**Hand-over after the visit to the kitchen manufacturer**

They fit complete kitchens and want a built-in microwave oven with a grill, at a middle price, to sit in a column with their other appliances. They expect 100,000 a year.

**Fit.** The front is 594 x 459 mm, with brushed stainless bands 82 mm high at the top and 89 mm at the bottom, in line with the neighbouring appliances. Furniture doors are 20 mm thick and the faces must be flush. The niche is 560 wide and 450 high. It opens at the rear into a chimney, the only way out for warm air and steam. The body may reach 450 mm back from the cabinet's front edge. One fitter installs it alone, from the front, so it must stay under 25 kg.

**Use.**
- At least 23 litres; a 280 mm dinner plate must turn, and a full dish weighs up to 3 kg.
- At least 800 W of microwaves and 900 W of grill. The circuit is shared: never more than 1,600 W drawn, at 230 V, 50 Hz, from an earthed European socket.
- The door opens at one press, with 30 N at most, and swings past square.
- People leave it unattended. If food catches fire, the oven must shut itself down.

**Safety.** IEC 60335-2-25 applies: leakage below 50 W/m² at 50 mm, and door interlocks of which one can't be worked by a rod. The door, shut or open, must take 140 N at its free edge in any direction and still seal.

**Our side.** We have the usual appliance works: moulding, presses up to deep drawing, welding, coating lines, circuit board assembly and final assembly. Suppliers cover glass, die castings, rubber, ceramics, motors, heating parts, wiring, springs and fasteners.

The designer's answer:

**What the niche leaves me**

The bands take 82 and 89 mm of the 459, so 288 mm of height remains for door and controls. I make the body 550 wide. With cover and screw heads it measures 556.8, which leaves 1.6 mm a side in the niche.

The magnetron decides the layout. Waveguide, mounting plate, tube and filter box stack up to 36.6 + 1 + 60 + 40 = 138 mm. Behind the cavity, that stack would leave about 296 mm of cavity depth inside the 450 limit, and 340 x 210 x 296 is only 21 litres. The controls need a strip at the right of the front anyway, so I put the stack behind them. The cavity becomes 340 x 210 x 365, or 26 litres, and the right bay is 147 mm wide. The left side keeps 61 mm, enough for a steam duct.

The door could drop down or swing. A dropped door needs counterbalance springs and puts a hot pane under the user's arms, so I hang it at the left, away from the controls.

**Keeping the microwaves in**

At 2,450 MHz the wavelength is 122.4 mm. A plain quarter-wave choke would be 30.6 mm deep. The front plate stands 34 mm behind the door's face and the sealing gap takes 0.6, so 2.8 mm would remain for a 3 mm glass and its panel. I make the channel only 16 mm deep outside and fold the rim's teeth inwards, which narrows the mouth to 3.5 mm and lets the shallow channel act as a longer one. Slots at a pitch of 20 mm stop waves that run along it. The mouth has to be tuned by leakage tests on the first doors.

Four seats on the door panel bear on the front plate. They hold the 0.6 mm gap and take a slam. On the assembly line, the door is pressed on them before the hinge screws, which run in slots, are tightened. The window is a 0.5 mm steel screen with 2 mm holes at a pitch of 3. A 3 mm toughened pane, on 1 mm of silicone, faces the grill and keeps steam and fat out of it. A plastic film would be lighter, but not at grill temperatures.

**Latch and interlocks**

Two acetal hooks drop 6 mm behind catches on a glass-filled PBT holder. Their backs slope by 15 degrees and draw the door on its seats. If one hook took the whole pull on a shut door, about 145 N, its 4 x 10 mm shank would see some 20 MPa, which acetal bears easily.

Each hook's nose presses one safety switch. The lower switch has a bare plunger hidden behind its catch, so a straight rod through the slot passes over it. A third switch, the monitor, closes only after both safety switches have opened. If the upper one's contact has welded, it shorts the supply and blows the fuse.

The button has a stem at each end, so an off-centre push doesn't cock it. At 6 mm of hook lift the latch spring gives 0.41 N/mm x 22 mm = 9 N. The lever's finger lifts the hook by its 38-degree slope, so about the same force arrives at the button. The two button springs add at most 2 x 0.2 N/mm x 21 mm = 8.4 N. That makes about 17 N before friction.

**Hinges**

Only 4.5 mm lies between the door's top and the upper band, so each hinge is a flat 2 mm steel bracket that passes through the front plate. A second pin in a curved slot stops the door at 95 degrees. The brief's 140 N, 420 mm from the pivot, is 59 N·m. At 12 mm radius, shared by two stops, that is 2.45 kN each, or 245 MPa of bearing pressure on 5 x 2 mm. The 5 mm pin bends at its collar, 1.5 mm away: 2,450 N x 1.5 mm / 12.3 mm³ = 300 MPa, near its yield point. Rails 260 mm long spread the torque along the front plate. This is the hardest-worked corner of the oven.

**Feed, turntable and grill**

In a guide 80 mm wide the wave is 122.4 / √(1 − (122.4/160)²) = 190 mm long. The antenna therefore stands 48 mm, a quarter wave, from the closed end. A 64 x 56 opening, 73 mm above the antenna, feeds the cavity through mica. Food changes the load, so the opening is to be trimmed on the first ovens.

A 3 kg dish standing 50 mm off centre would put 1.5 N·m on the motor's shaft. I let three rollers carry the 315 mm glass plate instead, and the 5 rpm motor only turns it. The shaft's hole lies in a hump 3 mm above the floor, out of reach of spills.

The 1,000 W grill element lies in a stainless pocket in the roof. Together with the 1,400 W transformer it would draw 2,400 W, so the grill hangs on the break contact of the magnetron's relay and the two can't run at once. The board is to switch the fan on with either; its relays aren't in the model yet.

**Air and fire**

One 112 mm fan blows through the magnetron's fins. Part of the air goes past the lamp into the cavity and leaves with the steam through the left duct. The rest cools the transformer or crosses the grill's heat shield. Magnetron and grill each have a cut-out that stops only their own heater, so the fan runs on. In a fire the fan would feed the flames. A one-shot 160 °C cut-out on the steam duct therefore interrupts the live core ahead of the power board and stops everything. The duct should sit about midway between exhaust and surrounding air: (220 + 60) / 2 = 140 °C in hard grilling, below the trip point.

**Making it**

A stainless cavity would wipe clean, but the price is a middle one, so the body is low-carbon steel, spot welded and then powder coated. At 100,000 a year, dies and moulds pay for themselves. Pans, guide, duct and door frame are drawn, with generous corner radii. Walls, rails, base and cover come from progressive dies, each in one thickness. Fascia, door panel, keys and latch holder are moulded, with draft along one line and windows under the barbs. Magnetron, transformer, motors, switches, cut-outs, element, lamp and glass are bought.

The body is welded, coated and sealed first. Then come element, heat shield, turntable motor and mica, followed by magnetron, fan and trim. The base arrives with its electrical parts fitted. Door, latch holder, release lever, air guide and control panel follow, then the rest of the wiring, and the cover. Coupler, rollers and plate go in through the door.

The fitter screws a bracket to the shelf and slides the oven in. A tongue holds its back down, and one screw, driven down behind the lower band with the door open, locks the front.

**Check against the brief**

- Front, bands and flush faces: met, 594 x 459, 82 and 89, 20 mm deep. The knob stands 11 mm proud, and the keys nearly 2.
- Niche: met, 556.8 wide and 433 high in 560 x 450.
- Depth: met, 388 of 450 mm behind the cabinet's front edge to the cord bush. The cord bends in the chimney.
- Volume and plate: met, 26 litres for 23 and 315 mm for 280.
- 3 kg dish: met by layout if its centre stands within 65 mm of the plate's. Further out, between two rollers, the plate can tip (50 + 50 x 0.95 / 3 = 66 mm). A hot dish must not do that, so before release the carrier needs six rollers instead of three, which moves the limit to 86.6 + 86.6 x 0.95 / 3 = 114 mm, farther out than such a dish can stand.
- Power: grill met by rating, 1,000 W against 900. The magnetron's 900 W is before losses in guide and cavity, so 800 W isn't shown: it must be measured in water, and the feed opening trimmed if it falls short. The draw is about 1,450 W of the 1,600, before the transformer's tolerance, with lamp, fan and turntable, through an earthed CEE 7/7 plug.
- Mass: not shown. I estimate 22 to 23 kg against 25; all parts and wiring must be summed before release.
- Installing by one person from the front: met for access, with every screw reached from the front; the lift depends on the mass.
- Door past square: met, 95 degrees.
- Button force: to be tested. I expect 17 N plus friction, but dry, sticky plastic could take it past 30; the button springs must then be softer.
- Leakage, rod test and the rest of IEC 60335-2-25: to be tested.
- 140 N on the door: not shown to be met. Pushed past its stop, I expect small spots of yielding in the front plate at the rails' ends, marks at the slots' ends and perhaps bent stop pins. The test must show that the door still seals. Before release, the stop pins, the pivot pins, which take the same force, and their collars must become thicker, since the choke cover, 4 mm behind the stop pins' collars, leaves little room to move them farther from the pivot. The front plate needs stiffening at the rails' ends. The hinge screws (59 N·m / 2 / 56 mm = 527 N each) can slip in their slots and need locking. None of these changes is in the model yet: it still has three rollers, the thinner pins and collars, unlocked hinge screws and an unstiffened front plate.
- Fire shut-down: to be tested. The cut-out must be replaced afterwards. If it trips too late, or in hard grilling, its place or rating must change.
- Warm air to the chimney: to be tested. The transformer's share leaves under the base and has to find its way back along the shelf. If it doesn't, the base's slots must move to the rear plate.
- Middle price: not costed; parts and tooling must be priced before release.

One more open point: the polypropylene cover over the choke comes near its 100 °C limit in long grilling. I chose it because it passes microwaves and is cheap. I will measure it, and without a margin the cover needs a more heat-resistant plastic.

design.py (build123d, millimetres) builds the pieces and their assembly, and ends with product, the parts list, where each made piece names the folder of its shop programs. Its other words: bodies: what moves as one, the first standing still; joins: how the copies of a body hold; joints: a tree, each at 0 in the pose drawn; after: joints that move first; holds_by: the pair that keeps a setting, or hand, or load; lifts_off: kept on by its weight, or free to be pulled out; stops: copies that meet at the end of a range; couples: gears, screws, belts and cables; followers: pushed along until they touch; springs: their two ends; cables: drawn only; order: each copy with the way it comes from, and how far; show: about six seconds of the product at work; stands: false if it is held, hung or bolted down; mounted: what a wall, door or bench holds; planet: wheels on a carrier; pushed: stays until it is moved on; in_place: wound, tied or threaded where it sits; carries: the load of its use; yearly: how many are made in a year; spec: the ratings, loads, sizes and flows of such a product. Part 1 of 3:

FILE: design.py
"""Built-in 26 litre microwave oven with grill.
Pieces that stand once take the oven's datum as their origin: the middle of the front's lower edge."""
import math
from build123d import *
from build123d.topology.shape_core import SkipClean

# The front
WIDTH, HEIGHT, TOP_TRIM, LOW_TRIM, FILLER_W = 594, 459, 82, 89, 43
DOOR_LEFT, DOOR_RIGHT, DOOR_H, DOOR_RIM, DOOR_Z = -249, 180, 277, 4, 234
WINDOW_W, WINDOW_H, WINDOW_X, WINDOW_Z = 273, 141, -43, 226.5
SCREEN_HOLE, SCREEN_PITCH, SCREEN_COLUMNS, SCREEN_ROWS = 2, 3, 108, 48
FASCIA_LEFT, PANEL_X = 182, 230.5
DISPLAY_W, DISPLAY_H, DISPLAY_Z = 53, 24, 329
KEY_W, KEY_H, KEY_ROWS = 27, 12, (292, 257, 195)
KNOB_D, KNOB_Z = 33, 226
BUTTON_W, BUTTON_H, BUTTON_Z = 78, 42, 125
TRIM_D, GLASS_T, KEY_OUT, KNOB_OUT = 20, 3, 1.5, 11  # depths

# Stock and fits
THIN, SHEET, STOUT, STIFF, HEAVY, COVER_T, SCREEN_T = 0.6, 0.8, 1, 1.5, 2, 0.5, 0.5
WALL, DRAFT, PLAY, FLOAT, DRAW_R = 2.5, 0.5, 0.3, 0.4, 2.5
SMALL, MEDIUM, LARGE = 2.9, 3.5, 4.2  # tapping screws
PILOT = {SMALL: 2.2, MEDIUM: 2.7, LARGE: 3.3}  # plain holes in sheet, where the maker draws a collar round each
CLEAR = {SMALL: 3.2, MEDIUM: 4, LARGE: 4.5}
STUD_D, STUD_HOLE, WASHER_T, LEAN = 4, 6, 1.6, math.tan(math.radians(DRAFT))

# The body, for a niche of 560 x 450 that opens at the rear into the cabinet's chimney
FRONT, BODY_W, BODY_TOP, BODY_R, RIM, FOOT_H, SEAM_Z = 34, 550, 432, 10, 16, 10, 90
CAVITY_W, CAVITY_H, CAVITY_D, CAVITY_R, LAP = 340, 210, 365, 6, 12
CARRIER_L, CARRIER_WEB, CARRIER_BRIM, STUD_PITCH = 420, 30, 22, 340
ANCHOR_X, ANCHOR_Y, ANCHOR_W, TONGUE_Z = -100, 26.5, 40, 18  # the niche bracket
BEHIND, BASE_TOP = FRONT + SHEET, FOOT_H + STOUT
BACK = BEHIND + CAVITY_D
REAR = BACK + SHEET
LEFT, RIGHT = WINDOW_X - CAVITY_W / 2, WINDOW_X + CAVITY_W / 2
FLOOR, ROOF, MIDDLE = DOOR_Z - CAVITY_H / 2, DOOR_Z + CAVITY_H / 2, BEHIND + CAVITY_D / 2
BAY, NICHE_X = RIGHT + THIN, BODY_W / 2 + 3
TRIM_Z = (HEIGHT - TOP_TRIM / 2, LOW_TRIM / 2)

# Door and hinges
FRAME_W, FRAME_H, FRAME_R, CHOKE_W, CHOKE_Y, DOOR_GAP = 400, 266, 28, 14, 14, 0.6
TOOTH_ROOT, CHOKE_MOUTH, TOOTH_PITCH, TOOTH_GAP, CORNER_SLOT, FRAME_SCREWS, SEAT_X = 11, 3.5, 20, 4, 12, (-160, 0, 160), (-200, 166)
VIEW_W, VIEW_H, VIEW_R, COVER_Y, CLIP_REACH, CLIP_W = 290, 164, 8, 30, 8, 8
PANE_LAP, PANE_BED = 8, 1  # the inner pane on the door frame
TAPE_T = 0.5  # foam tape behind the door's glass
HINGE_X, HINGE_Y, STOP_R, SWING, BRACKET_X, HINGE_SCREWS = -240, 10, 12, 95, -215, 56
BRACKET_W, BRACKET_Y, RAIL_L, RAIL_SCREWS = 70, 60, 260, 180
LUG_T, PIN_D, SPIGOT_D, COLLAR_D, COLLAR_H, JOURNAL_L, END_PLAY = 2.5, 5, 3.5, 8, 4, 3.2, 0.5
GLASS_X, GLASS_W, GLASS_H = (DOOR_LEFT + DOOR_RIGHT - DOOR_RIM) / 2, DOOR_RIGHT - DOOR_RIM - DOOR_LEFT - 0.6, DOOR_H - 1
PIN_Z, CHOKE_H, LIP_W = FRAME_H / 2 + LUG_T, COVER_Y - CHOKE_Y, SHEET + CHOKE_W - CHOKE_MOUTH
SCREEN_BLANK, SCREEN_STEP = (VIEW_W + 2 * LAP, VIEW_H + 2 * LAP), SCREEN_PITCH * math.cos(math.radians(30))

# Latch; heights are measured from the underside of a hook's shank
HOOK_X, HOOK_Z, HOOK_T, CATCH_Y, NOSE, LIFT = 166, (160, 300), 4, 57, 6.5, 11
NOSE_R, WEDGE_H, TIP_Y, TIP_TOP, SHANK_H, HEEL_H = 1.5, 2.5, 75, 15, 10, 16
RAMP, WEDGE = math.radians(38), math.radians(15)  # the slopes of a hook's front and back
DROP, POCKET_DEPTH, KEEPER_Y, KEEPER_X, FINGER_PLAY, GUARD_T, GUARD_H = 0.5, 8, 25.3, 172.5, 0.8, 1.5, 13.5
PIVOT_Y, PIVOT_Z, PADDLE_T, TRUNNION_D, FINGER_D, LEVER_X = 50, 158, 5, 3.4, 4.4, (178, 266)
BUTTON_TRAVEL, LEVER_SWING, STEM_PITCH = 11, 21, 60
LATCH_SPRING = dict(wire=0.6, outer=7, active_coils=12, free_length=44, fitted_length=28)
BUTTON_SPRING = dict(wire=0.75, outer=12, active_coils=11, free_length=42, fitted_length=FRONT - 2)
SWITCH_L, SWITCH_H, SWITCH_T, SWITCH_HOLES = 27.8, 15.9, 10.3, [(11.1, 5.15), (-11.1, -5.15)]  # V3 microswitch
ARM_AT, ARM_L, ARM_FACE, ARM_LAP = (11.5, 8.2), 50, 0.9, 1.2  # its lever
ARM_FREE, PRESSED, FULL_TRAVEL = 6.9, 6.1, 6.8  # degrees; it switches at 2.5 to 5, so a shut door has 1 mm in hand
PLUNGER_AT, PLUNGER_D, PLUNGER_FREE, PLUNGER_SHUT = -6.3, 3, 2.8, 0.6  # the lower switch's bare plunger switches when it stands out 1.2 to 2
HOLDER_X, ARM_TILT = HOOK_X - SWITCH_T / 2, math.radians(ARM_FREE - PRESSED)
NOSE_Y = CATCH_Y + WEDGE_H * math.tan(WEDGE) + NOSE_R
TIP_LOW = NOSE_R - NOSE - NOSE_R / math.cos(RAMP) + (TIP_Y - NOSE_Y) * math.tan(RAMP)
FINGER = (TIP_Y - 1.8 + FINGER_D / 2 * math.sin(RAMP), HOOK_Z[0] + TIP_LOW - 1.8 * math.tan(RAMP) - FINGER_D / 2 * math.cos(RAMP) - FINGER_PLAY)
LATCH_SPRING_AT = (HOOK_X, 9.7, HOOK_Z[1] - DROP - 2 - LATCH_SPRING["fitted_length"])

# Microwave feed and cooling
GUIDE_W, GUIDE_H, GUIDE_D, GUIDE_R, GUIDE_Y, FEED, FEED_Z = 80, 166, 36, 12, 230, (64, 56), 275
BACK_SHORT = 48  # from the antenna to the guide's closed end, a quarter of the guide's wavelength
MAGNETRON_Z, MAGNETRON_HOLES, YOKE = 202, (115, 35), (60, 80, 93)
SCOOP_Y, SCOOP_H, SCOOP_D, VENT_HOLE, VENT_PITCH = 120, 100, 68, 3, 4.2
EXHAUST_Y, EXHAUST_Z, DUCT_L, DUCT_H, DUCT_D, DUCT_R = 345, 284, 120, 96, 44, 16
VENT_Y, INLET_HOLE, INLET_PITCH, HUB = SCOOP_Y + 29, 7.5, 9, (-3, 9.5)
FAN_X, FAN_D, FAN_BLADES, BLADE_PITCH, BLADE_ARC, BLADE_T = 210, 112, 5, 20, 50, 1.5
SHROUD_D, SHROUD_Y, SPIDER_Y, MOTOR_Y, MOTOR_STUDS, FAN_Y = 121, 303, 336, 352, 48, 319
TRANSFORMER_AT, CAPACITOR_AT, CAPACITOR_L, CAPACITOR_W, CAPACITOR_H = (210, 222), (195, 110), 80, 53, 33
LAMP_D, LAMP_EARS, CORD_X, CORD_Z, GROMMET_D, GROMMET_Z, EARTH_AT = 26, 36, 240, 70, 30, 242, (20, 372)
FILTER_AT, FILTER_EARS, FUSE_Z, CUTOUT_EARS = (75, 330), 60, 24, 24
MAGNETRON_X, GUIDE_Z = BAY + GUIDE_D + THIN + STOUT, MAGNETRON_Z - BACK_SHORT + GUIDE_H / 2

# Grill and turntable
POCKET_L, POCKET_W, POCKET_D, POCKET_R, HEATER_Z, HEATER_PITCH, SHIELD_H, SHIELD_W = 280, 104, 34, 16, 358, 50, 46, 150
HEATER_L, HEATER_D, REST_IN = 256, 8.5, 18
PLATE_D, TRACK_R, TRACK_DEPTH, ROLLER_D, ROLLER_W, ROLLER_R, AXLE_D = 315, 112, 5, 14, 6, 100, 3.6
DRIVE_DROP, DRIVE_EARS, COUPLER_D, LOBE_R, LOBE_W, LOBE_PLAY = 16, 60, 11, 16, 9, 0.7
HUMP_H, HUMP_R, HUB_BORE, LOBE_SLOPE, SPLIT_IN = 8, (15, 25), 38.6, 30, 30
TRACK, SHIELD_TOP = FLOOR - TRACK_DEPTH, ROOF + THIN + SHIELD_H

# Boards
BOARD_T, BOARD_R, CONTROL_SIZE, CONTROL_Y, CONTROL_Z = 1.6, 2, (84, 174), 18, 267
CONTROL_HOLES = [(PANEL_X + x, z) for x in (-35, 35) for z in (186, 274.5, 348)]
POWER_SIZE, POWER_AT, STANDOFF_H = (146, 90), (194.5, 334), 8
POWER_HOLES = [(x, y) for x in (-68, 68) for y in (-40, 40)]
MAINS_PLUGS = {name: (21 * k - 52.5, -29) for k, name in enumerate(("lamp", "supply", "interlock", "motors", "magnetron", "grill"))}
MAINS_PITCH, MAINS_FUSE, LINK_PLUG, DOOR_PLUG = 7.62, (-25.5, -17), (2, 39), (24, 39)
KEYS = [(PANEL_X + side * (KEY_W + PLAY) / 2, z) for z in KEY_ROWS for side in (-1, 1)]

X, Y, Z = Vector(1, 0, 0), Vector(0, 1, 0), Vector(0, 0, 1)
LOW, HIGH = (Align.CENTER, Align.CENTER, Align.MIN), (Align.CENTER, Align.CENTER, Align.MAX)
CUT = Mode.SUBTRACT


def at(x, y, z, way=Z):
    """A place whose z axis points along way."""
    return Location(Plane((x, y, z), x_dir=Y if way.X else X, z_dir=way))


def depth(y):
    """A sketch plane (x, z) at that depth; a negative amount extrudes rearward."""
    return Plane.XZ.offset(-y)


def pair(middle, apart):
    return middle - apart / 2, middle + apart / 2


def every(uses):
    return [place for places in uses.values() for place in places]


# Where the repeated pieces and the fasteners stand
DOOR_CENTRE = at(WINDOW_X, CHOKE_Y, DOOR_Z, Y)
CLIPS = [DOOR_CENTRE * Pos(0, 0, COVER_Y - CHOKE_Y) * Rot(0, 0, turn) * Pos(along, reach / 2 + PLAY) * Rot(180, 0, 0)
         for turn, reach, places in ((0, FRAME_H, (-90, 90)), (180, FRAME_H, (-90, 90)), (90, FRAME_W, (-65, 65)), (270, FRAME_W, (-65, 65)))
         for along in places]
CORNER_SAG = FRAME_R - math.sqrt(FRAME_R ** 2 - CORNER_SLOT ** 2)
TOOTH_SLOTS = [(Rot(0, 0, turn + half) * Pos(along, reach / 2 - sag, TOOTH_ROOT), 8 if along in screws else TOOTH_GAP)  # the wide ones let the frame's screws in
               for turn, long, reach, count, screws in ((0, FRAME_W, FRAME_H, 8, FRAME_SCREWS), (90, FRAME_H, FRAME_W, 5, [0])) for half in (0, 180)
               for along, sag in [*[(k * TOOTH_PITCH, 0) for k in range(-count, count + 1)], *[(x, CORNER_SAG) for x in pair(0, long - 2 * (FRAME_R - CORNER_SLOT))]]]
ARM_TIP = Vector(ARM_AT) + (-ARM_L * math.cos(ARM_TILT), ARM_FACE + ARM_L * math.sin(ARM_TILT))
PLUNGER = Pos(PLUNGER_AT, SWITCH_H / 2 + PLUNGER_SHUT)
SWITCHES = [at(HOLDER_X, NOSE_Y, HOOK_Z[0] - NOSE, X) * PLUNGER.inverse(),  # concealed behind its catch, where no straight rod can press it
            at(HOLDER_X, NOSE_Y - ARM_LAP, HOOK_Z[1] - NOSE, X) * Pos(-ARM_TIP),
            at(HOLDER_X, TIP_Y, HOOK_Z[1] + LIFT, X) * Rot(0, 0, 90) * Pos(-ARM_TIP)]  # lower, upper, monitor
SWITCH_CLIPS = [place * Pos(-2, -SWITCH_H / 2 - 0.3) for place in SWITCHES]
BEARINGS = [Pos(LEVER_X[0] - 0.5 - STIFF, BEHIND, PIVOT_Z), Pos(LEVER_X[1] + 0.5 + STIFF, BEHIND, PIVOT_Z) * Rot(0, 180, 0)]
STEMS = [at(x, FRONT, BUTTON_Z, -Y) for x in pair(PANEL_X, STEM_PITCH)]
BEARING_HOLES = [at(x, -SHEET, 0, -Y) for x in (12, 22)]
BRACKET_Z = {1: DOOR_Z + PIN_Z + COLLAR_H + END_PLAY + HEAVY / 2, -1: DOOR_Z - PIN_Z - COLLAR_H - HEAVY / 2}
HINGE_RAILS = [Pos(BRACKET_X + RAIL_SCREWS / 2, BEHIND, z + side * HEAVY / 2) * Rot(0, 90 - 90 * side, 0) for side, z in BRACKET_Z.items()]
DUCT, ANCHOR = at(LEFT - THIN, EXHAUST_Y + DUCT_L / 2 - 34, EXHAUST_Z, -X), Pos(ANCHOR_X, ANCHOR_Y, BASE_TOP)
TURNTABLE = Pos(WINDOW_X, MIDDLE, TRACK)
DRIVE = TURNTABLE * Pos(0, 0, -DRIVE_DROP)
ROLLERS = [TURNTABLE * Rot(0, 0, 120 * k) * at(ROLLER_R, 0, ROLLER_D / 2, X) for k in range(3)]
HEATER, GLANDS = at(WINDOW_X + POCKET_L / 2, MIDDLE, HEATER_Z, X), [Pos(x, 0) for x in pair(0, HEATER_PITCH)]
REST = Pos(WINDOW_X + POCKET_L / 2 - HEATER_L + REST_IN, MIDDLE, ROOF + THIN + POCKET_D)
MAGNETRON = at(MAGNETRON_X, GUIDE_Y, MAGNETRON_Z, X)
FAN_MOTOR = at(FAN_X, MOTOR_Y, MAGNETRON_Z, -Y)
SHROUD_EARS = [Rot(0, 0, turn) * Pos(SHROUD_D / 2 + 3, 0) for turn in (55, 125, 235, 305)]
CUTOUTS = [Pos(MAGNETRON_X + YOKE[0] / 2, GUIDE_Y, MAGNETRON_Z + YOKE[2] / 2), Pos(WINDOW_X + 90, MIDDLE, SHIELD_TOP),
           Pos(LEFT - THIN - DUCT_D / 2, EXHAUST_Y, EXHAUST_Z + DUCT_H / 2 + THIN) * Rot(0, 0, 90)]  # on magnetron, heat shield and exhaust duct
LAMP, CORD = at(BAY + SCOOP_D, VENT_Y, MAGNETRON_Z, X), at(CORD_X, REAR, CORD_Z, Y)
TRANSFORMER, CAPACITOR = Pos(*TRANSFORMER_AT, BASE_TOP), Pos(*CAPACITOR_AT, BASE_TOP)
DIODE, FUSE, FILTER = CAPACITOR * Pos(60, -45), CAPACITOR * Pos(-75, 20), Pos(*FILTER_AT, BASE_TOP)
POWER = Pos(*POWER_AT, FOOT_H + STANDOFF_H)
FEET = {"corner foot": [Pos(x, y, FOOT_H) for x in pair(0, BODY_W - 70) for y in (FRONT + 11, REAR - 11)],
        "middle foot": [TRANSFORMER * Pos(0, y, -STOUT) for y in pair(0, 124)]}
PLUG = at(CORD_X - 170, REAR + 90, 20, X)

STUDS = {"trim": [at(x, SHEET, z, Y) for middle in TRIM_Z for x in pair(0, STUD_PITCH) for z in pair(middle, CARRIER_WEB + CARRIER_BRIM + 2)],
         "shield": [at(x, y, ROOF + THIN) for x in pair(WINDOW_X, POCKET_L - 60) for y in pair(MIDDLE, SHIELD_W + 24)],
         "guide": [at(BAY, VENT_Y, z, X) for z in pair(MAGNETRON_Z, SCOOP_H + 20)]}
BASE_STUDS = {"transformer": [TRANSFORMER * Pos(x, y) for x in pair(0, 82) for y in pair(0, 86)],
              "clamp": [CAPACITOR * Pos(0, y) for y in pair(0, CAPACITOR_W + 20)],
              "diode": [DIODE], "fuse": [FUSE * Pos(14, 0)], "earth": [Pos(*EARTH_AT, BASE_TOP)],
              "filter": [FILTER * Pos(x, 0) for x in pair(0, FILTER_EARS)]}
GRIPS = {"trim": SHEET + WASHER_T, "shield": THIN + WASHER_T, "guide": 2, "transformer": HEAVY, "clamp": STOUT, "diode": STOUT, "fuse": 2, "earth": STOUT, "filter": STOUT}
WASHERS = {use: [place * Pos(0, 0, GRIPS[use] - WASHER_T) for place in STUDS[use]] for use in ("trim", "shield")}  # over the studs' flanges
NUTS = {**{use: [place * Pos(0, 0, GRIPS[use]) for place in places] for use, places in {**STUDS, **BASE_STUDS}.items()},
        "fan": [FAN_MOTOR * Pos(x, 0, MOTOR_Y - SPIDER_Y) for x in pair(0, MOTOR_STUDS)], "rest": [REST * Pos(0, 0, THIN)]}
SIDE_SCREWS = [(y, z) for y in (FRONT + 10, REAR - 10) for z in (SEAM_Z, 380)] + [(MIDDLE, SEAM_Z)]
SCREWS = {
    "cover": [at(side * (BODY_W / 2 + COVER_T), y, z, X * side) for side in (1, -1) for y, z in SIDE_SCREWS],
    "base": [at(x, y, FOOT_H, -Z) for x in (-200, 0, 200) for y in (FRONT + 10, REAR - 10)],
    "carrier": [at(x, BEHIND, z, Y) for z in TRIM_Z for x in pair(0, STUD_PITCH - 60)],
    "frame": [DOOR_CENTRE * Pos(x, y, SHEET) for x, y in [(x, y) for x in FRAME_SCREWS for y in pair(0, FRAME_H - CHOKE_W - 2 * SHEET)]
              + [(x, 0) for x in pair(0, FRAME_W - CHOKE_W - 2 * SHEET)]],
    "holder": [at(HOLDER_X, FRONT + 22, z, X) for z in (205, 255, 338)],
    "anchor": [ANCHOR],
    "bearing": [place * hole for place in BEARINGS for hole in BEARING_HOLES],
    "drive": [DRIVE * at(x, 0, -1, -Z) for x in pair(0, DRIVE_EARS)],
    "magnetron": [MAGNETRON * Pos(x, y, 1.5) for x in pair(0, MAGNETRON_HOLES[0]) for y in pair(0, MAGNETRON_HOLES[1])],
    "shroud": [at(FAN_X, REAR, MAGNETRON_Z, Y) * ear for ear in SHROUD_EARS],
    **{use: [place * at(0, 0, -2.8, -Z) for place in places] for use, places in FEET.items()}}
BIG_SCREWS = {
    "hinge": [at(x, BRACKET_Y, z + side * (HEAVY / 2 + STIFF), Z * side) for side, z in BRACKET_Z.items() for x in pair(BRACKET_X, HINGE_SCREWS)],
    "fascia": [at(x, BEHIND, z, Y) for x in pair(PANEL_X, 72) for z in (172, 364)],
    "filler": [at(FILLER_W - WIDTH / 2 - 12, BEHIND, z, Y) for z in (120, 346)]}
SMALL_SCREWS = {"control": [at(x, CONTROL_Y + BOARD_T, z, Y) for x, z in CONTROL_HOLES],
                "keeper": [at(KEEPER_X, KEEPER_Y + STIFF, z + step, Y) for z in HOOK_Z for step in (-12, 36)],
                "lamp": [LAMP * Pos(0, y, 1.2) for y in pair(0, LAMP_EARS)],
                "cut-out": [CUTOUTS[1] * Pos(x, 0, THIN) for x in pair(0, CUTOUT_EARS)],
                "duct": [CUTOUTS[2] * Pos(x, 0, THIN) for x in pair(0, CUTOUT_EARS)]}
MACHINE_SCREWS = {"power": [POWER * Pos(*hole, BOARD_T) for hole in POWER_HOLES], "cut-out": [CUTOUTS[0] * Pos(x, 0, THIN) for x in pair(0, CUTOUT_EARS)]}


# Features that many pieces share
def pierce(places, d, reach=6):
    """Round holes through the piece that is being built."""
    with Locations(*places):
        Cylinder(d / 2, 2 * reach, mode=CUT)


def section(points, t, r=None):
    """The section of bent sheet whose middle runs through the points."""
    with BuildSketch() as sheet:
        for side in (Side.LEFT, Side.RIGHT):
            with BuildLine():
                FilletPolyline(*points, radius=(r or t) + t / 2)
                offset(amount=t / 2, side=side)
            make_face()
    return sheet.sketch


def hat(web, brim, height, t):
    """A hat section: its outside is web wide and height tall, and its brims stand on y = 0."""
    half = [(web / 2 + brim, t / 2), ((web - t) / 2, t / 2), ((web - t) / 2, height - t / 2)]
    return section(half + [(-x, y) for x, y in reversed(half)], t)


def pan(w, h, rim, corner, t):
    """A drawn pan, by its outside; the rim rises along z."""
    with BuildPart() as drawn:
        with BuildSketch():
            RectangleRounded(w, h, corner)
        extrude(amount=rim)
        fillet(drawn.edges().group_by(Axis.Z)[0], DRAW_R + t)
        offset(amount=-t, openings=drawn.faces().sort_by(Axis.Z)[-1])
    return drawn.part


def cup(w, h, deep, corner, flange, t):
    """A drawn cup, by its inside, standing on its flange."""
    with BuildPart() as drawn:
        for grow, mode in ((t, Mode.ADD), (0, CUT)):
            with BuildPart(mode=mode) as form:
                with BuildSketch():
                    RectangleRounded(w + 2 * grow, h + 2 * grow, corner + grow)
                extrude(amount=deep + grow)
                fillet(form.edges().group_by(Axis.Z)[-1], DRAW_R + grow)
                with BuildSketch(Plane.XY.offset(grow)):
                    RectangleRounded(w + 2 * flange, h + 2 * flange, corner + flange)
                extrude(amount=-2 * t)
                fillet(form.faces().filter_by(Axis.Z).sort_by(Axis.Z)[1].inner_wires()[0].edges(), DRAW_R + t - grow)
    return drawn.part


def shell(left, right, low, top, front, back):
    """A moulded tray with drafted walls, open to the rear."""
    with BuildPart() as tray:
        for inset, mode in ((0, Mode.ADD), (WALL, CUT)):
            with BuildSketch(depth(back)), Locations(((left + right) / 2, (low + top) / 2)):
                Rectangle(right - left - 2 * inset, top - low - 2 * inset)
            extrude(amount=back - front - inset, taper=DRAFT, mode=mode)
        fillet(tray.faces().filter_by(Axis.Y).sort_by(Axis.Y)[1].edges(), WALL / 3)
    return tray.part

def boss(outer, screw, height):
    """A screw boss whose mouth lies on z = 0 and whose root is height above."""
    with BuildPart() as post:
        Cone(outer / 2, outer / 2 + height * LEAN, height, align=LOW)
        Cone(PILOT[screw] / 2 + 0.08, PILOT[screw] / 2 + 0.08 - height * LEAN, height, align=LOW, mode=CUT)
    return post.part


def clip(reach):
    """A snap arm that rises along z, with its barb toward +y."""
    with BuildPart() as arm:
        with BuildSketch(Plane.YZ):
            Polygon((-1.4, 0), (0, 0), (0.15, reach), (0.15, reach + 3), (-1, reach + 3), align=None)
        extrude(amount=CLIP_W, both=True)
        with BuildSketch():
            Rectangle(CLIP_W + 2, 6)
        extrude(amount=reach + 3, taper=1, mode=Mode.INTERSECT)
        with BuildSketch(Plane.YZ):
            Polygon((0, reach), (1, reach), (1, reach + 0.5), (0.15, reach + 3), (0, reach + 3), align=None)
        extrude(amount=CLIP_W / 2, both=True)
    return arm.part


def add_clips(places, reach):
    """Snap arms on a wall, each over the window that moulds its barb."""
    with Locations(*places):
        add(clip(reach))
    with Locations(*[place * Pos(0, 0.8) for place in places]):
        Box(CLIP_W, 1.6, WALL, align=HIGH, mode=CUT)


# The welded body
def body_pan(y, way, rim=RIM):
    return at(0, y, (BASE_TOP + BODY_TOP) / 2, way) * pan(BODY_W, BODY_TOP - BASE_TOP, rim, BODY_R, SHEET)


def make_front_plate():
    with BuildPart() as plate:
        add(body_pan(FRONT, Y))
        with BuildSketch(depth(FRONT)):
            with Locations((WINDOW_X, DOOR_Z)):
                RectangleRounded(CAVITY_W, CAVITY_H, CAVITY_R)
            with Locations(*[(HOOK_X + 2.5, z + (TIP_TOP + LIFT - NOSE) / 2) for z in HOOK_Z]):
                RectangleRounded(11, TIP_TOP + LIFT + NOSE + 4, 2)
            with Locations(*[(BRACKET_X, z) for z in BRACKET_Z.values()]):
                SlotCenterToCenter(BRACKET_W, HEAVY + 2 * PLAY)
            with Locations((PANEL_X, GROMMET_Z)):
                Circle(GROMMET_D / 2)
        extrude(amount=-SHEET, mode=CUT)
        pierce(SCREWS["cover"] + SCREWS["base"] + SCREWS["corner foot"], PILOT[MEDIUM])
        pierce(SCREWS["carrier"] + SCREWS["bearing"], CLEAR[MEDIUM])
        pierce(STEMS, 9.6)
        pierce(BIG_SCREWS["fascia"] + BIG_SCREWS["filler"], CLEAR[LARGE])
    return plate.part


def make_rear_plate():
    with BuildPart() as plate:
        add(body_pan(REAR, -Y))
        inlet = [hole for hole in HexLocations(INLET_PITCH / 2, 21, 21).local_locations if hole.position.length < FAN_D / 2 - 1]
        with BuildSketch(depth(BACK)), Locations((FAN_X, MAGNETRON_Z)), Locations(*inlet):  # air inlet behind the fan
            Circle(INLET_HOLE / 2)
        extrude(amount=-SHEET, mode=CUT)
        with BuildSketch(depth(BACK)), Locations((CORD_X, CORD_Z)):  # for a 14 x 12.6 strain relief bush
            Circle(7)
            Rectangle(14, 12.6, mode=Mode.INTERSECT)
        extrude(amount=-SHEET, mode=CUT)
        with BuildSketch(depth(BACK)):
            with Locations((LEFT - (LAP + 2 + DUCT_D + THIN) / 2, EXHAUST_Z)), GridLocations(0, 8.5, 1, 11):
                SlotOverall(DUCT_D - LAP - 4, 6)  # steam from the duct
            with Locations((-110, (ROOF + BODY_TOP) / 2)), GridLocations(66, 8, 4, 7):
                SlotOverall(58, 4)  # cooling air, which has crossed the heat shield
            with Locations((ANCHOR_X, TONGUE_Z + PLAY)):
                SlotCenterToCenter(ANCHOR_W, STIFF + 4 * PLAY)
        extrude(amount=-SHEET, mode=CUT)
        pierce(SCREWS["cover"] + SCREWS["base"] + SCREWS["corner foot"], PILOT[MEDIUM])
        pierce(SCREWS["shroud"], CLEAR[MEDIUM])
    return plate.part


def floor_form(rim=LAP):
    with BuildPart() as floor:
        add(at(0, 0, TRACK_DEPTH, -Z) * pan(CAVITY_W, CAVITY_D, rim, CAVITY_R, THIN))
        Cylinder(TRACK_R + 20, 4 * TRACK_DEPTH, mode=CUT)
        with BuildSketch(Plane.XZ):  # the rollers' track, round a hump that stands above the floor and keeps spills off the motor
            profile = (0, HUMP_H), (HUMP_R[0], HUMP_H), (HUMP_R[1], 0), (TRACK_R, 0), (TRACK_R + 12, TRACK_DEPTH), (TRACK_R + 21, TRACK_DEPTH)
            add(section([(r, z - THIN / 2) for r, z in profile], THIN, 8))
        revolve(axis=Axis.Z)
    return floor.part


def make_cavity_floor():
    with BuildPart() as floor:
        add(floor_form())
        pierce([Pos(0, 0, HUMP_H)], COUPLER_D + 1)
    return floor.part


def make_cavity_roof():
    with BuildPart() as roof:
        add(pan(CAVITY_W, CAVITY_D, LAP, CAVITY_R, THIN))
        with BuildSketch():
            RectangleRounded(POCKET_L, POCKET_W, POCKET_R)
        extrude(amount=THIN, mode=CUT)
    return roof.part


def cavity_wall(x, out, vent_y, vent_z):
    with BuildPart() as wall:
        with BuildSketch(Plane.XY.offset(DOOR_Z)):
            skin, edge, front, back = x + out * THIN / 2, x + out * (LAP + 2), BEHIND + THIN / 2, BACK - THIN / 2
            add(section([(edge, front), (skin, front), (skin, back), (edge, back)], THIN))
        extrude(amount=CAVITY_H / 2 + LAP, both=True)
        with Locations(at(x, vent_y, vent_z, X)), GridLocations(VENT_PITCH, VENT_PITCH, 12, 20):
            Cylinder(VENT_HOLE / 2, 4 * THIN, mode=CUT)
    return wall.part


def make_left_wall():
    return cavity_wall(LEFT, -1, EXHAUST_Y, EXHAUST_Z)


def make_right_wall():
    with BuildPart() as wall:
        add(cavity_wall(RIGHT, 1, VENT_Y, MAGNETRON_Z))  # air and light come in through its holes
        with BuildSketch(Plane.YZ.offset(RIGHT)), Locations((GUIDE_Y, FEED_Z)):
            RectangleRounded(*FEED, 5)
        extrude(amount=THIN, mode=CUT)
    return wall.part


def make_grill_reflector():
    with BuildPart() as reflector:
        add(cup(POCKET_L, POCKET_W, POCKET_D, POCKET_R, LAP + 2, THIN))
        pierce([at(POCKET_L / 2, y, HEATER_Z - ROOF - THIN, X) for y in pair(0, HEATER_PITCH)], 10.5)
        pierce([Pos(REST.position.X - WINDOW_X, 0, POCKET_D)], STUD_D + 0.5)
    return reflector.part


def make_exhaust_duct():  # leads the steam from the left wall's holes to the rear plate's slots
    end, step = BACK - PLAY - DUCT.position.Y, LAP + 2
    with BuildPart() as duct:
        add(cup(DUCT_L, DUCT_H, DUCT_D, DUCT_R, LAP + 2, THIN))
        with BuildSketch(Plane.XZ):  # open at the rear, where it steps over the wall's flange
            Polygon((end - THIN, 0), (DUCT_L, 0), (DUCT_L, 2 * DUCT_D), (end, 2 * DUCT_D), (end, step), (end - THIN, step), align=None)
        extrude(amount=DUCT_H, both=True, mode=CUT)
        pierce([DUCT.inverse() * place for place in SMALL_SCREWS["duct"]], PILOT[SMALL])
    return duct.part


def make_waveguide():
    with BuildPart() as guide:
        add(cup(GUIDE_W, GUIDE_H, GUIDE_D, GUIDE_R, LAP + 2, THIN))
        pierce([Pos(0, MAGNETRON_Z - GUIDE_Z, GUIDE_D)], 26)
    return guide.part


def make_magnetron_bracket():
    with BuildPart() as bracket:
        with BuildSketch():
            RectangleRounded(MAGNETRON_HOLES[0] + 16, MAGNETRON_HOLES[1] + 25, 4)
            Circle(13, mode=CUT)
            with GridLocations(*MAGNETRON_HOLES, 2, 2):
                Circle(PILOT[MEDIUM] / 2, mode=CUT)
        extrude(amount=-STOUT)
    return bracket.part


def make_motor_bracket():
    with BuildPart() as bracket:
        with BuildSketch(Plane.XZ), Locations(Location((0, DRIVE_DROP - THIN), 180)):
            add(hat(DRIVE_EARS + 20, LAP + 2, DRIVE_DROP - THIN, SHEET))
        extrude(amount=20, both=True)
        pierce([Pos()], 13)
        pierce([Pos(x, 0) for x in pair(0, DRIVE_EARS)], PILOT[MEDIUM])
    return bracket.part


def make_hinge_rail():  # carries a hinge bracket, and spreads the door stop's torque along the front plate
    y = BRACKET_Y - BEHIND
    with BuildPart() as rail:
        with BuildSketch(Plane.YZ):
            add(section([(STIFF / 2, 18), (STIFF / 2, STIFF / 2), (y + 8, STIFF / 2)], STIFF))
        extrude(amount=RAIL_L / 2, both=True)
        with BuildSketch(), Locations((0, y)), GridLocations(RAIL_SCREWS, 0, 2, 1), GridLocations(HINGE_SCREWS, 0, 2, 1):
            SlotOverall(CLEAR[LARGE] + 3, CLEAR[LARGE], rotation=90)  # the door is pressed on its seats before the screws are tightened
        extrude(amount=STIFF, mode=CUT)
    return rail.part


def make_latch_rail():
    x, y = HOLDER_X - WALL - STOUT / 2, BEHIND + STOUT / 2
    with BuildPart() as rail:
        with BuildSketch(Plane.XY.offset(DOOR_Z)):
            add(section([(x - 15, y), (x, y), (x, y + 28)], STOUT))
        extrude(amount=CAVITY_H / 2 + 10, both=True)
        pierce(SCREWS["holder"], PILOT[MEDIUM])
    return rail.part


# Screwed sheet
def make_base():
    x, z = (BODY_W - STOUT) / 2, FOOT_H + STOUT / 2
    with BuildPart() as base:
        with BuildSketch(depth(MIDDLE)):
            add(section([(-x, SEAM_Z + 7), (-x, z), (x, z), (x, SEAM_Z + 7)], STOUT))
        extrude(amount=CAVITY_D / 2 - RIM - 1, both=True)
        with BuildSketch(Plane.XY.offset(FOOT_H)):
            with Locations((0, MIDDLE)):
                RectangleRounded(BODY_W - 2 * BODY_R, CAVITY_D - 4, 4)
            with Locations((ANCHOR_X, ANCHOR_Y + 10)):  # tab for the niche bracket's screw
                RectangleRounded(24, 30, 3)
        extrude(amount=STOUT)
        with BuildSketch(Plane.XY.offset(FOOT_H)), Locations((35, MIDDLE)), GridLocations(70, 10, 2, 16):
            SlotOverall(60, 4)  # outlet for the air that cools the transformer
        extrude(amount=STOUT, mode=CUT)
        pierce(SCREWS["base"] + SCREWS["corner foot"] + SCREWS["anchor"], CLEAR[MEDIUM])
        pierce([Pos(x, BRACKET_Y, FOOT_H) for x in pair(BRACKET_X, HINGE_SCREWS)], 9)  # for setting the lower hinge
        pierce(SCREWS["cover"] + SCREWS["middle foot"], PILOT[MEDIUM])
        pierce(every(BASE_STUDS), STUD_D)
        pierce([POWER * Pos(*hole) for hole in POWER_HOLES], 4.2, 2 * STANDOFF_H)
    return base.part


def make_cover():
    x, z = (BODY_W + COVER_T) / 2, BODY_TOP + COVER_T / 2
    with BuildPart() as cover:
        with BuildSketch(depth(REAR)):
            add(section([(-x, SEAM_Z - 8), (-x, z), (x, z), (x, SEAM_Z - 8)], COVER_T, BODY_R))
        extrude(amount=REAR - FRONT - 2)
        pierce(SCREWS["cover"], CLEAR[MEDIUM])
    return cover.part


def make_heat_shield():
    with BuildPart() as shield:
        with BuildSketch(Plane.YZ.offset(WINDOW_X)), Locations((MIDDLE, ROOF + THIN)):
            add(hat(SHIELD_W, 22, SHIELD_H, THIN))
        extrude(amount=POCKET_L / 2, both=True)
        pierce(STUDS["shield"], STUD_HOLE)
        pierce(SMALL_SCREWS["cut-out"], PILOT[SMALL])
    return shield.part


def make_capacitor_clamp():
    with BuildPart() as clamp:
        with BuildSketch(Plane.YZ):
            add(hat(CAPACITOR_W + 2 * STOUT, 16, CAPACITOR_H + STOUT, STOUT))
        extrude(amount=15, both=True)
        with BuildSketch(Plane.XZ):  # tongues over the ends of the can
            x, z = (CAPACITOR_L + STOUT) / 2 + 0.1, CAPACITOR_H + STOUT / 2
            add(section([(-x, z - 8), (-x, z), (x, z), (x, z - 8)], STOUT))
        extrude(amount=8, both=True)
        pierce([CAPACITOR.inverse() * place for place in BASE_STUDS["clamp"]], STUD_D + 0.5)
    return clamp.part


def make_trim_carrier():
    with BuildPart() as carrier:
        with BuildSketch(Plane.YZ), Locations(Location((SHEET, 0), -90)):
            add(hat(CARRIER_WEB, CARRIER_BRIM, FRONT - SHEET, SHEET))
        extrude(amount=CARRIER_L / 2, both=True)
        pierce([Pos(0, 0, -TRIM_Z[0]) * place for place in STUDS["trim"]], STUD_HOLE)
        pierce([Pos(0, 0, -TRIM_Z[0]) * place for place in SCREWS["carrier"]], PILOT[MEDIUM])
        pierce([Pos(ANCHOR_X, ANCHOR_Y)], 8, CARRIER_WEB)  # the way to the niche bracket's screw, once the door is open
    return carrier.part


def make_niche_bracket():  # screwed to the cabinet's shelf: its tongue holds the oven's back down, and one screw locks the oven to its front end
    low, high, step, back, tip = STIFF / 2, FOOT_H - STIFF / 2, ANCHOR_Y + 10, REAR + 4, BACK - 9
    with BuildPart() as bracket:
        with BuildSketch(Plane.YZ):
            add(section([(TRIM_D + 1, high), (step, high), (step, low), (back, low), (back, TONGUE_Z), (tip, TONGUE_Z)], STIFF))
        extrude(amount=ANCHOR_W / 2, both=True)
        chamfer(bracket.edges().filter_by(Axis.Z).group_by(Axis.Z)[-1], 6)
        pierce([Pos(0, ANCHOR_Y, FOOT_H)], PILOT[MEDIUM])
        pierce([Pos(x, y) for x in pair(0, 20) for y in (step + 16, tip - 8)], 4.5)  # for the installer's 4 mm wood screws
    return bracket.part


# Trim
def trim_bar(height):
    x, z, y = (WIDTH - SHEET) / 2, (height - SHEET) / 2, SHEET / 2
    with BuildPart() as bar:
        with BuildSketch(Plane.YZ):
            add(section([(TRIM_D, -z), (y, -z), (y, z), (TRIM_D, z)], SHEET))
        extrude(amount=WIDTH / 2 - 2 * SHEET, both=True)
        with BuildSketch():
            add(section([(-x, TRIM_D), (-x, y), (x, y), (x, TRIM_D)], SHEET))
        extrude(amount=height / 2 - 2 * SHEET, both=True)
    return bar.part


def make_upper_trim():
    with BuildPart() as bar:
        add(trim_bar(TOP_TRIM))
        with BuildSketch(Plane.XY.offset(-TOP_TRIM / 2)), Locations((HINGE_X + STOP_R / 2, TRIM_D)):  # a notch clears the hinge pins' ends
            RectangleRounded(STOP_R + 2 * PIN_D, 2 * (TRIM_D - HINGE_Y + PIN_D), 2)
        extrude(amount=SHEET, mode=CUT)
    return bar.part


def make_lower_trim():
    return trim_bar(LOW_TRIM)


def side_tray(left, right, side):
    """A tray between the trim bars, stepped back where it lies over the cabinet's side."""
    low, top = LOW_TRIM + 0.1, HEIGHT - TOP_TRIM - 0.1
    with BuildPart() as tray:
        add(shell(left, right, low, top, 0, FRONT))
        with Locations((side * (NICHE_X + WIDTH / 2), TRIM_D + FRONT / 2, DOOR_Z)):
            Box(WIDTH, FRONT, HEIGHT, mode=CUT)
        with BuildSketch(depth(WALL)), Locations((side * (NICHE_X - 1), (low + top) / 2)):
            Rectangle(2, top - low - 2)
        extrude(amount=WALL - FRONT, taper=DRAFT)
    return tray.part


def make_filler():
    with BuildPart() as filler:
        add(side_tray(-WIDTH / 2, FILLER_W - WIDTH / 2, -1))
        with Locations(*[place * at(0, 0, -SHEET, -Z) for place in BIG_SCREWS["filler"]]):
            add(boss(8, LARGE, FRONT - WALL))
    return filler.part


# Control panel
OPENINGS = [(2 * KEY_W + 3 * PLAY, KEY_H + 2 * PLAY, 0.8, z, 7) for z in KEY_ROWS] + [
    (BUTTON_W + 2 * PLAY, BUTTON_H + 2 * PLAY, 2.8, BUTTON_Z, FRONT - BUTTON_TRAVEL - 2)]  # width, height, corner, level, length of its sleeve


def make_fascia():
    with BuildPart() as fascia:
        add(side_tray(FASCIA_LEFT, WIDTH / 2, 1))
        for w, h, corner, z, long in OPENINGS:
            with BuildSketch(depth(WALL)), Locations((PANEL_X, z)):
                RectangleRounded(w + 3.6, h + 3.6, corner + 1.8)
            extrude(amount=WALL - long, taper=DRAFT)
            with BuildSketch(depth(0)), Locations((PANEL_X, z)):
                RectangleRounded(w, h, corner)
            extrude(amount=-long, taper=-DRAFT, mode=CUT)
        with BuildSketch(depth(0)):
            with Locations((PANEL_X, DISPLAY_Z)):
                Rectangle(DISPLAY_W + 0.2, DISPLAY_H + 0.2)
            with Locations((PANEL_X, KNOB_Z)):
                Circle(KNOB_D / 2 + 0.8)
        extrude(amount=-WALL, mode=CUT)
        with Locations(*[place * at(0, 0, -SHEET, -Z) for place in BIG_SCREWS["fascia"]]):
            add(boss(8, LARGE, FRONT - WALL))
        with Locations(*[at(x, CONTROL_Y, z, -Y) for x, z in CONTROL_HOLES]):
            add(boss(5.8, SMALL, CONTROL_Y - WALL))
    return fascia.part


def make_display_window():
    with BuildPart() as window:
        with BuildSketch(depth(0)):
            Rectangle(DISPLAY_W, DISPLAY_H)
        extrude(amount=-WALL)
        with BuildSketch(depth(WALL)):  # flange
            Rectangle(DISPLAY_W + 6, DISPLAY_H + 6)
            Rectangle(DISPLAY_W - 4, DISPLAY_H - 4, mode=CUT)
        extrude(amount=-1.5)
    return window.part


def push_cap(w, h, corner, out, long, wall, flange, ridge, stem, stem_ends):
    """A hollow cap with a ridge on its face, a flange at its back and cross-shaped stems: their ends' depths by their places."""
    with BuildPart() as cap:
        with BuildSketch(depth(-out)):
            RectangleRounded(w, h, corner)
        extrude(amount=-out - long, taper=-DRAFT)
        fillet(cap.edges().group_by(Axis.Y)[0], 0.4)
        with BuildSketch(depth(long)):
            RectangleRounded(*flange, corner)
        extrude(amount=-wall)
        with BuildSketch(depth(wall - out)):
            RectangleRounded(w - 2 * wall, h - 2 * wall, 0.4)
        extrude(amount=-out - long, taper=-DRAFT, mode=CUT)
        for x, end in stem_ends.items():
            for size in (stem, stem[::-1]):
                with BuildSketch(depth(wall - out)), Locations((x, 0)):
                    Rectangle(*size)
                extrude(amount=wall - out - end, taper=DRAFT)
        with BuildSketch(depth(-out)):
            SlotOverall(ridge, 1.2)
        extrude(amount=0.3, taper=45)
    return cap.part


def make_key():  # its flange stands clear of the fascia, so that it never holds its switch down
    return push_cap(KEY_W, KEY_H, 0.6, KEY_OUT, OPENINGS[0][4] + FLOAT, 1.5, (KEY_W + 0.16, KEY_H + 4), 16, (4, 1.2), {0: CONTROL_Y - 5})


def make_release_button():  # a stem at each end bears on the lever's paddle, so that a push off centre doesn't cock it
    ends = {x: PIVOT_Y - PADDLE_T / 2 + (PANEL_X + x - 3.6 - LEVER_X[0] - 3) * LEAN for x in pair(0, STEM_PITCH)}
    return push_cap(BUTTON_W, BUTTON_H, 2.5, 0, OPENINGS[-1][4], 2, (BUTTON_W + 4, BUTTON_H + 4), 38, (8, 2), ends)


def flatted(d, across):
    with BuildSketch() as shaft:
        Circle(d / 2)
        with Locations((0, across)):
            Rectangle(d, d, mode=CUT)
    return shaft.sketch

def make_knob():
    with BuildPart() as knob:
        with BuildSketch(depth(-KNOB_OUT)):
            Circle(KNOB_D / 2)
        extrude(amount=-KNOB_OUT - WALL - FLOAT, taper=-1)
        fillet(knob.edges().group_by(Axis.Y)[0], 1)
        with BuildSketch(depth(WALL + FLOAT)):  # a flange keeps it behind the fascia
            Circle(KNOB_D / 2 + WALL)
        extrude(amount=-1.5)
        with BuildSketch(depth(WALL - KNOB_OUT)):
            Circle(KNOB_D / 2 - 2)
        extrude(amount=-2 * KNOB_OUT, taper=-1, mode=CUT)
        with BuildSketch(depth(WALL - KNOB_OUT)):
            Circle(4.5)
        extrude(amount=-9.5, taper=1)
        with BuildSketch(depth(WALL - KNOB_OUT)):
            add(flatted(6.1, 4.6))  # slides on a 6 mm encoder shaft with its flat at 4.5
        extrude(amount=-9.5, mode=CUT)
        with Locations(at(0, WALL - KNOB_OUT + 6, 0, Y)):  # lead-in
            Cone(3.1, 3.25, 3.5, align=LOW, mode=CUT)
    return knob.part


def board(size, holes, pegs):
    with BuildPart() as laminate:
        with BuildSketch():
            RectangleRounded(*size, BOARD_R)
            with Locations(*holes):
                Circle(1.6, mode=CUT)
            with Locations(*pegs):
                Circle(1.35, mode=CUT)
        extrude(amount=BOARD_T)
    return laminate.part


def make_control_board():
    return board(CONTROL_SIZE, [(x - PANEL_X, z - CONTROL_Z) for x, z in CONTROL_HOLES], [(0, y) for y in pair(KNOB_Z - CONTROL_Z, 11.2)])


def make_power_board():
    return board(POWER_SIZE, POWER_HOLES, [MAINS_FUSE])


# Door
def pin_notches():
    with BuildPart() as notches:
        with BuildSketch(depth(GLASS_T + WALL)), Locations(*[(HINGE_X, z) for z in pair(DOOR_Z, DOOR_H)]):
            Rectangle(COLLAR_D + 1, 4 * WALL)
        extrude(amount=-FRONT, taper=-3)
    return notches.part


def make_door_panel():
    low, top = pair(DOOR_Z, DOOR_H)
    inside = GLASS_T + WALL
    with BuildPart() as panel:
        add(shell(DOOR_LEFT, DOOR_RIGHT, low, top, GLASS_T, COVER_Y + 1))
        with BuildSketch(depth(GLASS_T)), Locations((DOOR_RIGHT - DOOR_RIM / 2 - 0.1, DOOR_Z)):
            Rectangle(DOOR_RIM - 0.4, DOOR_H - 0.6)
        extrude(amount=GLASS_T, taper=1)
        with BuildSketch(depth(GLASS_T)), Locations((WINDOW_X, WINDOW_Z)):
            Rectangle(WINDOW_W, WINDOW_H)
        extrude(amount=-WALL, mode=CUT)
        with BuildSketch(depth(GLASS_T)), Locations((DOOR_RIGHT - DOOR_RIM, DOOR_Z)):  # room for the glass's tape
            Rectangle(WIDTH, HEIGHT, align=(Align.MAX, Align.CENTER))
        extrude(amount=-TAPE_T, mode=CUT)
        add(pin_notches(), mode=CUT)
        with BuildSketch(depth(COVER_Y + 1)), Locations(*[(x, z) for x in SEAT_X for z in pair(DOOR_Z, DOOR_H - WALL)]):
            Rectangle(16, WALL - 0.4)  # seats, which bear on the front plate, set the sealing gap and take a slam
        extrude(amount=COVER_Y + 1 - FRONT, taper=3)
        with Locations(*[place * at(0, 0, -SHEET, -Z) for place in SCREWS["frame"]]):
            add(boss(7, MEDIUM, CHOKE_Y - inside))
        pierce([place * Pos(0, 0, inside - CHOKE_Y - SHEET) for place in SCREWS["frame"]], PILOT[MEDIUM], 1)  # room for the screws' tips
        with Locations(*[place * at(0, 0, -STIFF, -Z) for place in SMALL_SCREWS["keeper"]]):
            add(boss(5.8, SMALL, KEEPER_Y - inside))
        for z in HOOK_Z:  # pockets that guide and stop the slider
            for grow, taper, mode in ((4, DRAFT, Mode.ADD), (0, -DRAFT, CUT)):
                with BuildSketch(depth(inside)), Locations((HOOK_X, z + (HEEL_H + LIFT - DROP) / 2)):
                    Rectangle(HOOK_T + PLAY + grow, HEEL_H + LIFT + DROP + grow)
                extrude(amount=-POCKET_DEPTH, taper=taper, mode=mode)
    return panel.part


def door_frame_form(rim):
    inset = CHOKE_W + 2 * SHEET
    with BuildPart() as frame:
        add(pan(FRAME_W, FRAME_H, rim, FRAME_R, SHEET))
        with BuildSketch():
            RectangleRounded(FRAME_W - inset, FRAME_H - inset, FRAME_R - inset / 2)
        extrude(amount=SHEET, mode=CUT)
        add(cup(FRAME_W - 2 * inset, FRAME_H - 2 * inset, FRONT - DOOR_GAP - SHEET - CHOKE_Y, FRAME_R - inset, inset / 2 + 1, SHEET))
    return frame.part


def choke_lip():
    with BuildPart() as lip:
        add(pan(FRAME_W, FRAME_H, CHOKE_H / 2, FRAME_R, SHEET))
        with BuildSketch():
            RectangleRounded(FRAME_W - 2 * LIP_W, FRAME_H - 2 * LIP_W, FRAME_R - LIP_W)
        extrude(amount=SHEET, mode=CUT)
    return at(0, 0, CHOKE_H, -Z) * lip.part


def make_door_frame(standing_rim=0):
    # A sealing face inside the choke's channel. The rim's teeth are folded in, and narrow the mouth until the shallow channel
    # acts as a quarter wave at 2450 MHz; the slots between them stop waves that run along it
    with BuildPart() as frame:
        add(door_frame_form(standing_rim or CHOKE_H / 2))
        if not standing_rim:
            add(choke_lip())
        with BuildSketch():
            RectangleRounded(VIEW_W, VIEW_H, VIEW_R)
        extrude(amount=FRONT, mode=CUT)
        for place, wide in TOOTH_SLOTS:
            with Locations(place):
                Box(wide, 2 * CHOKE_W, FRONT, align=LOW, mode=CUT)
        pierce([DOOR_CENTRE.inverse() * place for place in SCREWS["frame"]], CLEAR[MEDIUM])
        with Locations(*[DOOR_CENTRE.inverse() * place * Pos(0, 0, CLIP_REACH) for place in CLIPS]):
            Box(CLIP_W + 2, 4, 4, align=LOW, mode=CUT)
    return frame.part


def make_door_screen():
    step, tall = SCREEN_STEP, (SCREEN_ROWS + 1) * SCREEN_PITCH
    with BuildPart() as column:
        with BuildSketch():
            Rectangle(step, tall)
            with Locations((0, SCREEN_PITCH / 4)), GridLocations(0, SCREEN_PITCH, 1, SCREEN_ROWS):
                Circle(SCREEN_HOLE / 2, mode=CUT)
        extrude(amount=SCREEN_T)
    with BuildPart() as border:
        with BuildSketch():
            Rectangle(*SCREEN_BLANK)
            Rectangle(SCREEN_COLUMNS * step, tall, mode=CUT)
        extrude(amount=SCREEN_T)
    with SkipClean():  # staggered columns, each with a face of its own
        return border.part.fuse(*[Pos((k - (SCREEN_COLUMNS - 1) / 2) * step, 0) * Rot(0, 0, 180 * k) * column.part for k in range(SCREEN_COLUMNS)], glue=True)


def hook_slots():
    with BuildSketch() as slots, Locations(*[(HOOK_X, z + (SHANK_H + LIFT - NOSE) / 2) for z in HOOK_Z]):
        RectangleRounded(HOOK_T + 2 * PLAY, NOSE + SHANK_H + LIFT + 2, 0.8)
    return slots.sketch


def make_latch_keeper():  # carries a pull on the hooks into the door
    with BuildPart() as keeper:
        with BuildSketch(depth(KEEPER_Y)):
            with Locations((KEEPER_X - 4, sum(HOOK_Z) / 2 + 12)):
                RectangleRounded(16, HOOK_Z[1] - HOOK_Z[0] + 60, 2)
            add(hook_slots(), mode=CUT)
        extrude(amount=-STIFF)
        pierce(SMALL_SCREWS["keeper"], CLEAR[SMALL])
    return keeper.part


def make_choke_cover():
    inset = CHOKE_W + SHEET - PLAY
    with BuildPart() as cover:
        with BuildSketch(depth(COVER_Y)):
            with Locations(((DOOR_LEFT + DOOR_RIGHT) / 2, DOOR_Z)):
                Rectangle(DOOR_RIGHT - DOOR_LEFT - 2 * (WALL + PLAY), DOOR_H - 2 * (WALL + PLAY))
            with Locations((WINDOW_X, DOOR_Z)):
                RectangleRounded(FRAME_W - 2 * inset, FRAME_H - 2 * inset, FRAME_R - inset, mode=CUT)
            add(hook_slots(), mode=CUT)
        extrude(amount=-WALL)
        add_clips(CLIPS, CLIP_REACH)
    return cover.part


def make_hinge_lug():
    with BuildPart() as lug:
        with BuildSketch():
            with Locations((44, 7)):
                RectangleRounded(100, 22.8, 2)
            with Locations((0, 0), (0, STOP_R)):
                Circle(SPIGOT_D / 2 + 0.05, mode=CUT)
        extrude(amount=LUG_T)
    return lug.part


def make_hinge_pin():
    with BuildPart() as pin:
        Cylinder(SPIGOT_D / 2, LUG_T, align=HIGH)
        Cylinder(COLLAR_D / 2, COLLAR_H, align=LOW)
        Cylinder(PIN_D / 2, COLLAR_H + JOURNAL_L, align=LOW)
        chamfer(pin.edges().group_by(Axis.Z)[-1], 0.4)
    return pin.part


def make_hinge_bracket():  # passes through the front plate to its rail
    front, back = 1.5, BRACKET_Y + 8
    with BuildPart() as bracket:
        with BuildSketch():
            with Locations((BRACKET_X, (front + back) / 2)):
                RectangleRounded(BRACKET_W, back - front, 2)
            with Locations((HINGE_X, HINGE_Y)):
                Circle(PIN_D / 2 + 0.1, mode=CUT)
                SlotArc(CenterArc((0, 0), STOP_R, 90 - SWING + 1.5, SWING, mode=Mode.PRIVATE), PIN_D + 0.5, mode=CUT)  # its end stops the door
            with Locations(*[(x, BRACKET_Y) for x in pair(BRACKET_X, HINGE_SCREWS)]):
                Circle(PILOT[LARGE] / 2, mode=CUT)
        extrude(amount=HEAVY / 2, both=True)
    return bracket.part


# Latch
def make_latch_slider():
    heel, bar, face = GLASS_T + WALL + PLAY, GLASS_T + WALL + POCKET_DEPTH + 0.5, KEEPER_Y - 0.1
    _, peg_y, seat = LATCH_SPRING_AT
    back = NOSE_Y - NOSE_R
    with BuildSketch() as hook:  # its back draws the door on its seats, and its round nose can't stay on the catch's crest
        Polygon((heel, 0), (CATCH_Y, 0), (back, -WEDGE_H), (back, TIP_LOW - (TIP_Y - back) * math.tan(RAMP)), (TIP_Y, TIP_LOW), (TIP_Y, TIP_TOP),
                (TIP_Y - 5, TIP_TOP), (CATCH_Y, SHANK_H), (face, SHANK_H), (face, HEEL_H), (heel, HEEL_H), align=None)
        fillet(hook.vertices().sort_by(Axis.Y)[0], NOSE_R)
    with BuildPart() as slider:
        with BuildSketch(Plane.YZ):
            with Locations(((bar + face) / 2, sum(HOOK_Z) / 2 + 6)):
                RectangleRounded(face - bar, HOOK_Z[1] - HOOK_Z[0] + 48, 2)
            with Locations(*[(0, z) for z in HOOK_Z]):
                add(hook.sketch)
            with Locations((peg_y, seat)):  # seat and peg of the spring
                Polygon((-3.8, -6), (6, -6), (6, 0), (1.7, 0), (1.7, 15), (-1.7, 15), (-1.7, 0), (-3.8, 0), align=None)
        extrude(amount=HOOK_T / 2, both=True)
    return slider.part


def make_latch_holder():
    lower, upper = HOOK_Z
    front, waist, rear, low, top = BEHIND + 2, TIP_Y + 2, SCOOP_Y - 6, lower - 32, upper + 68
    _, monitor_y, monitor_z = SWITCHES[2].position
    end, wall = SWITCH_L / 2 + PLAY, monitor_y - SWITCH_H / 2 - PLAY
    guards = [*[(front + 1, z + 3, y - end - front - 1, GUARD_T) for _, y, z in (place.position for place in SWITCHES[:2])],
              (front + 1, lower + 30, waist - front - 3, GUARD_T),
              (wall, upper + 3, GUARD_T, monitor_z - end - upper - 3), (wall, upper + 3, SWITCH_H, GUARD_T)]
    with BuildPart() as holder:
        with BuildSketch(Plane.YZ.offset(HOLDER_X)) as plate:
            Polygon((front, low), (rear, low), (rear, lower), (waist, lower + 30), (waist, upper - 55), (rear, upper - 32), (rear, upper),
                    (rear - 14, top), (front, top), align=None)
            fillet(plate.vertices(), 3)
        extrude(amount=-WALL)
        for z in HOOK_Z:  # ramped catches; their crests stop the hooks before the switches bottom, and their backs fall away from plunger and lever
            with BuildSketch(Plane.YZ.offset(HOLDER_X)), Locations((CATCH_Y, z)):
                crest, knee = DROP * math.tan(WEDGE), 2 * math.tan(WEDGE)
                Polygon((-7, -6), (-1, -6), (knee, -2), (crest, -DROP), (crest - 0.4, -DROP), (-7, -5.2), align=None)
            extrude(amount=GUARD_H, taper=DRAFT)
        for y, z, long, tall in guards:  # walls between the hooks' slots and the switches' terminals
            with BuildSketch(Plane.YZ.offset(HOLDER_X)), Locations((y, z)):
                Rectangle(long, tall, align=Align.MIN)
            extrude(amount=GUARD_H, taper=DRAFT)
        with Locations(*[place * Pos(*hole) for place in SWITCHES for hole in SWITCH_HOLES]):
            Cone(1.52, 1.42, 8, align=LOW)
        add_clips(SWITCH_CLIPS, SWITCH_T + 0.1)
        with BuildSketch(Plane.YZ.offset(HOLDER_X)), Locations(*[(screw.position.Y, screw.position.Z) for screw in SCREWS["holder"]]):
            SlotOverall(6.5, 4.5)  # for setting it back until the hooks hold the door tight
        extrude(amount=-WALL, mode=CUT)
    return holder.part
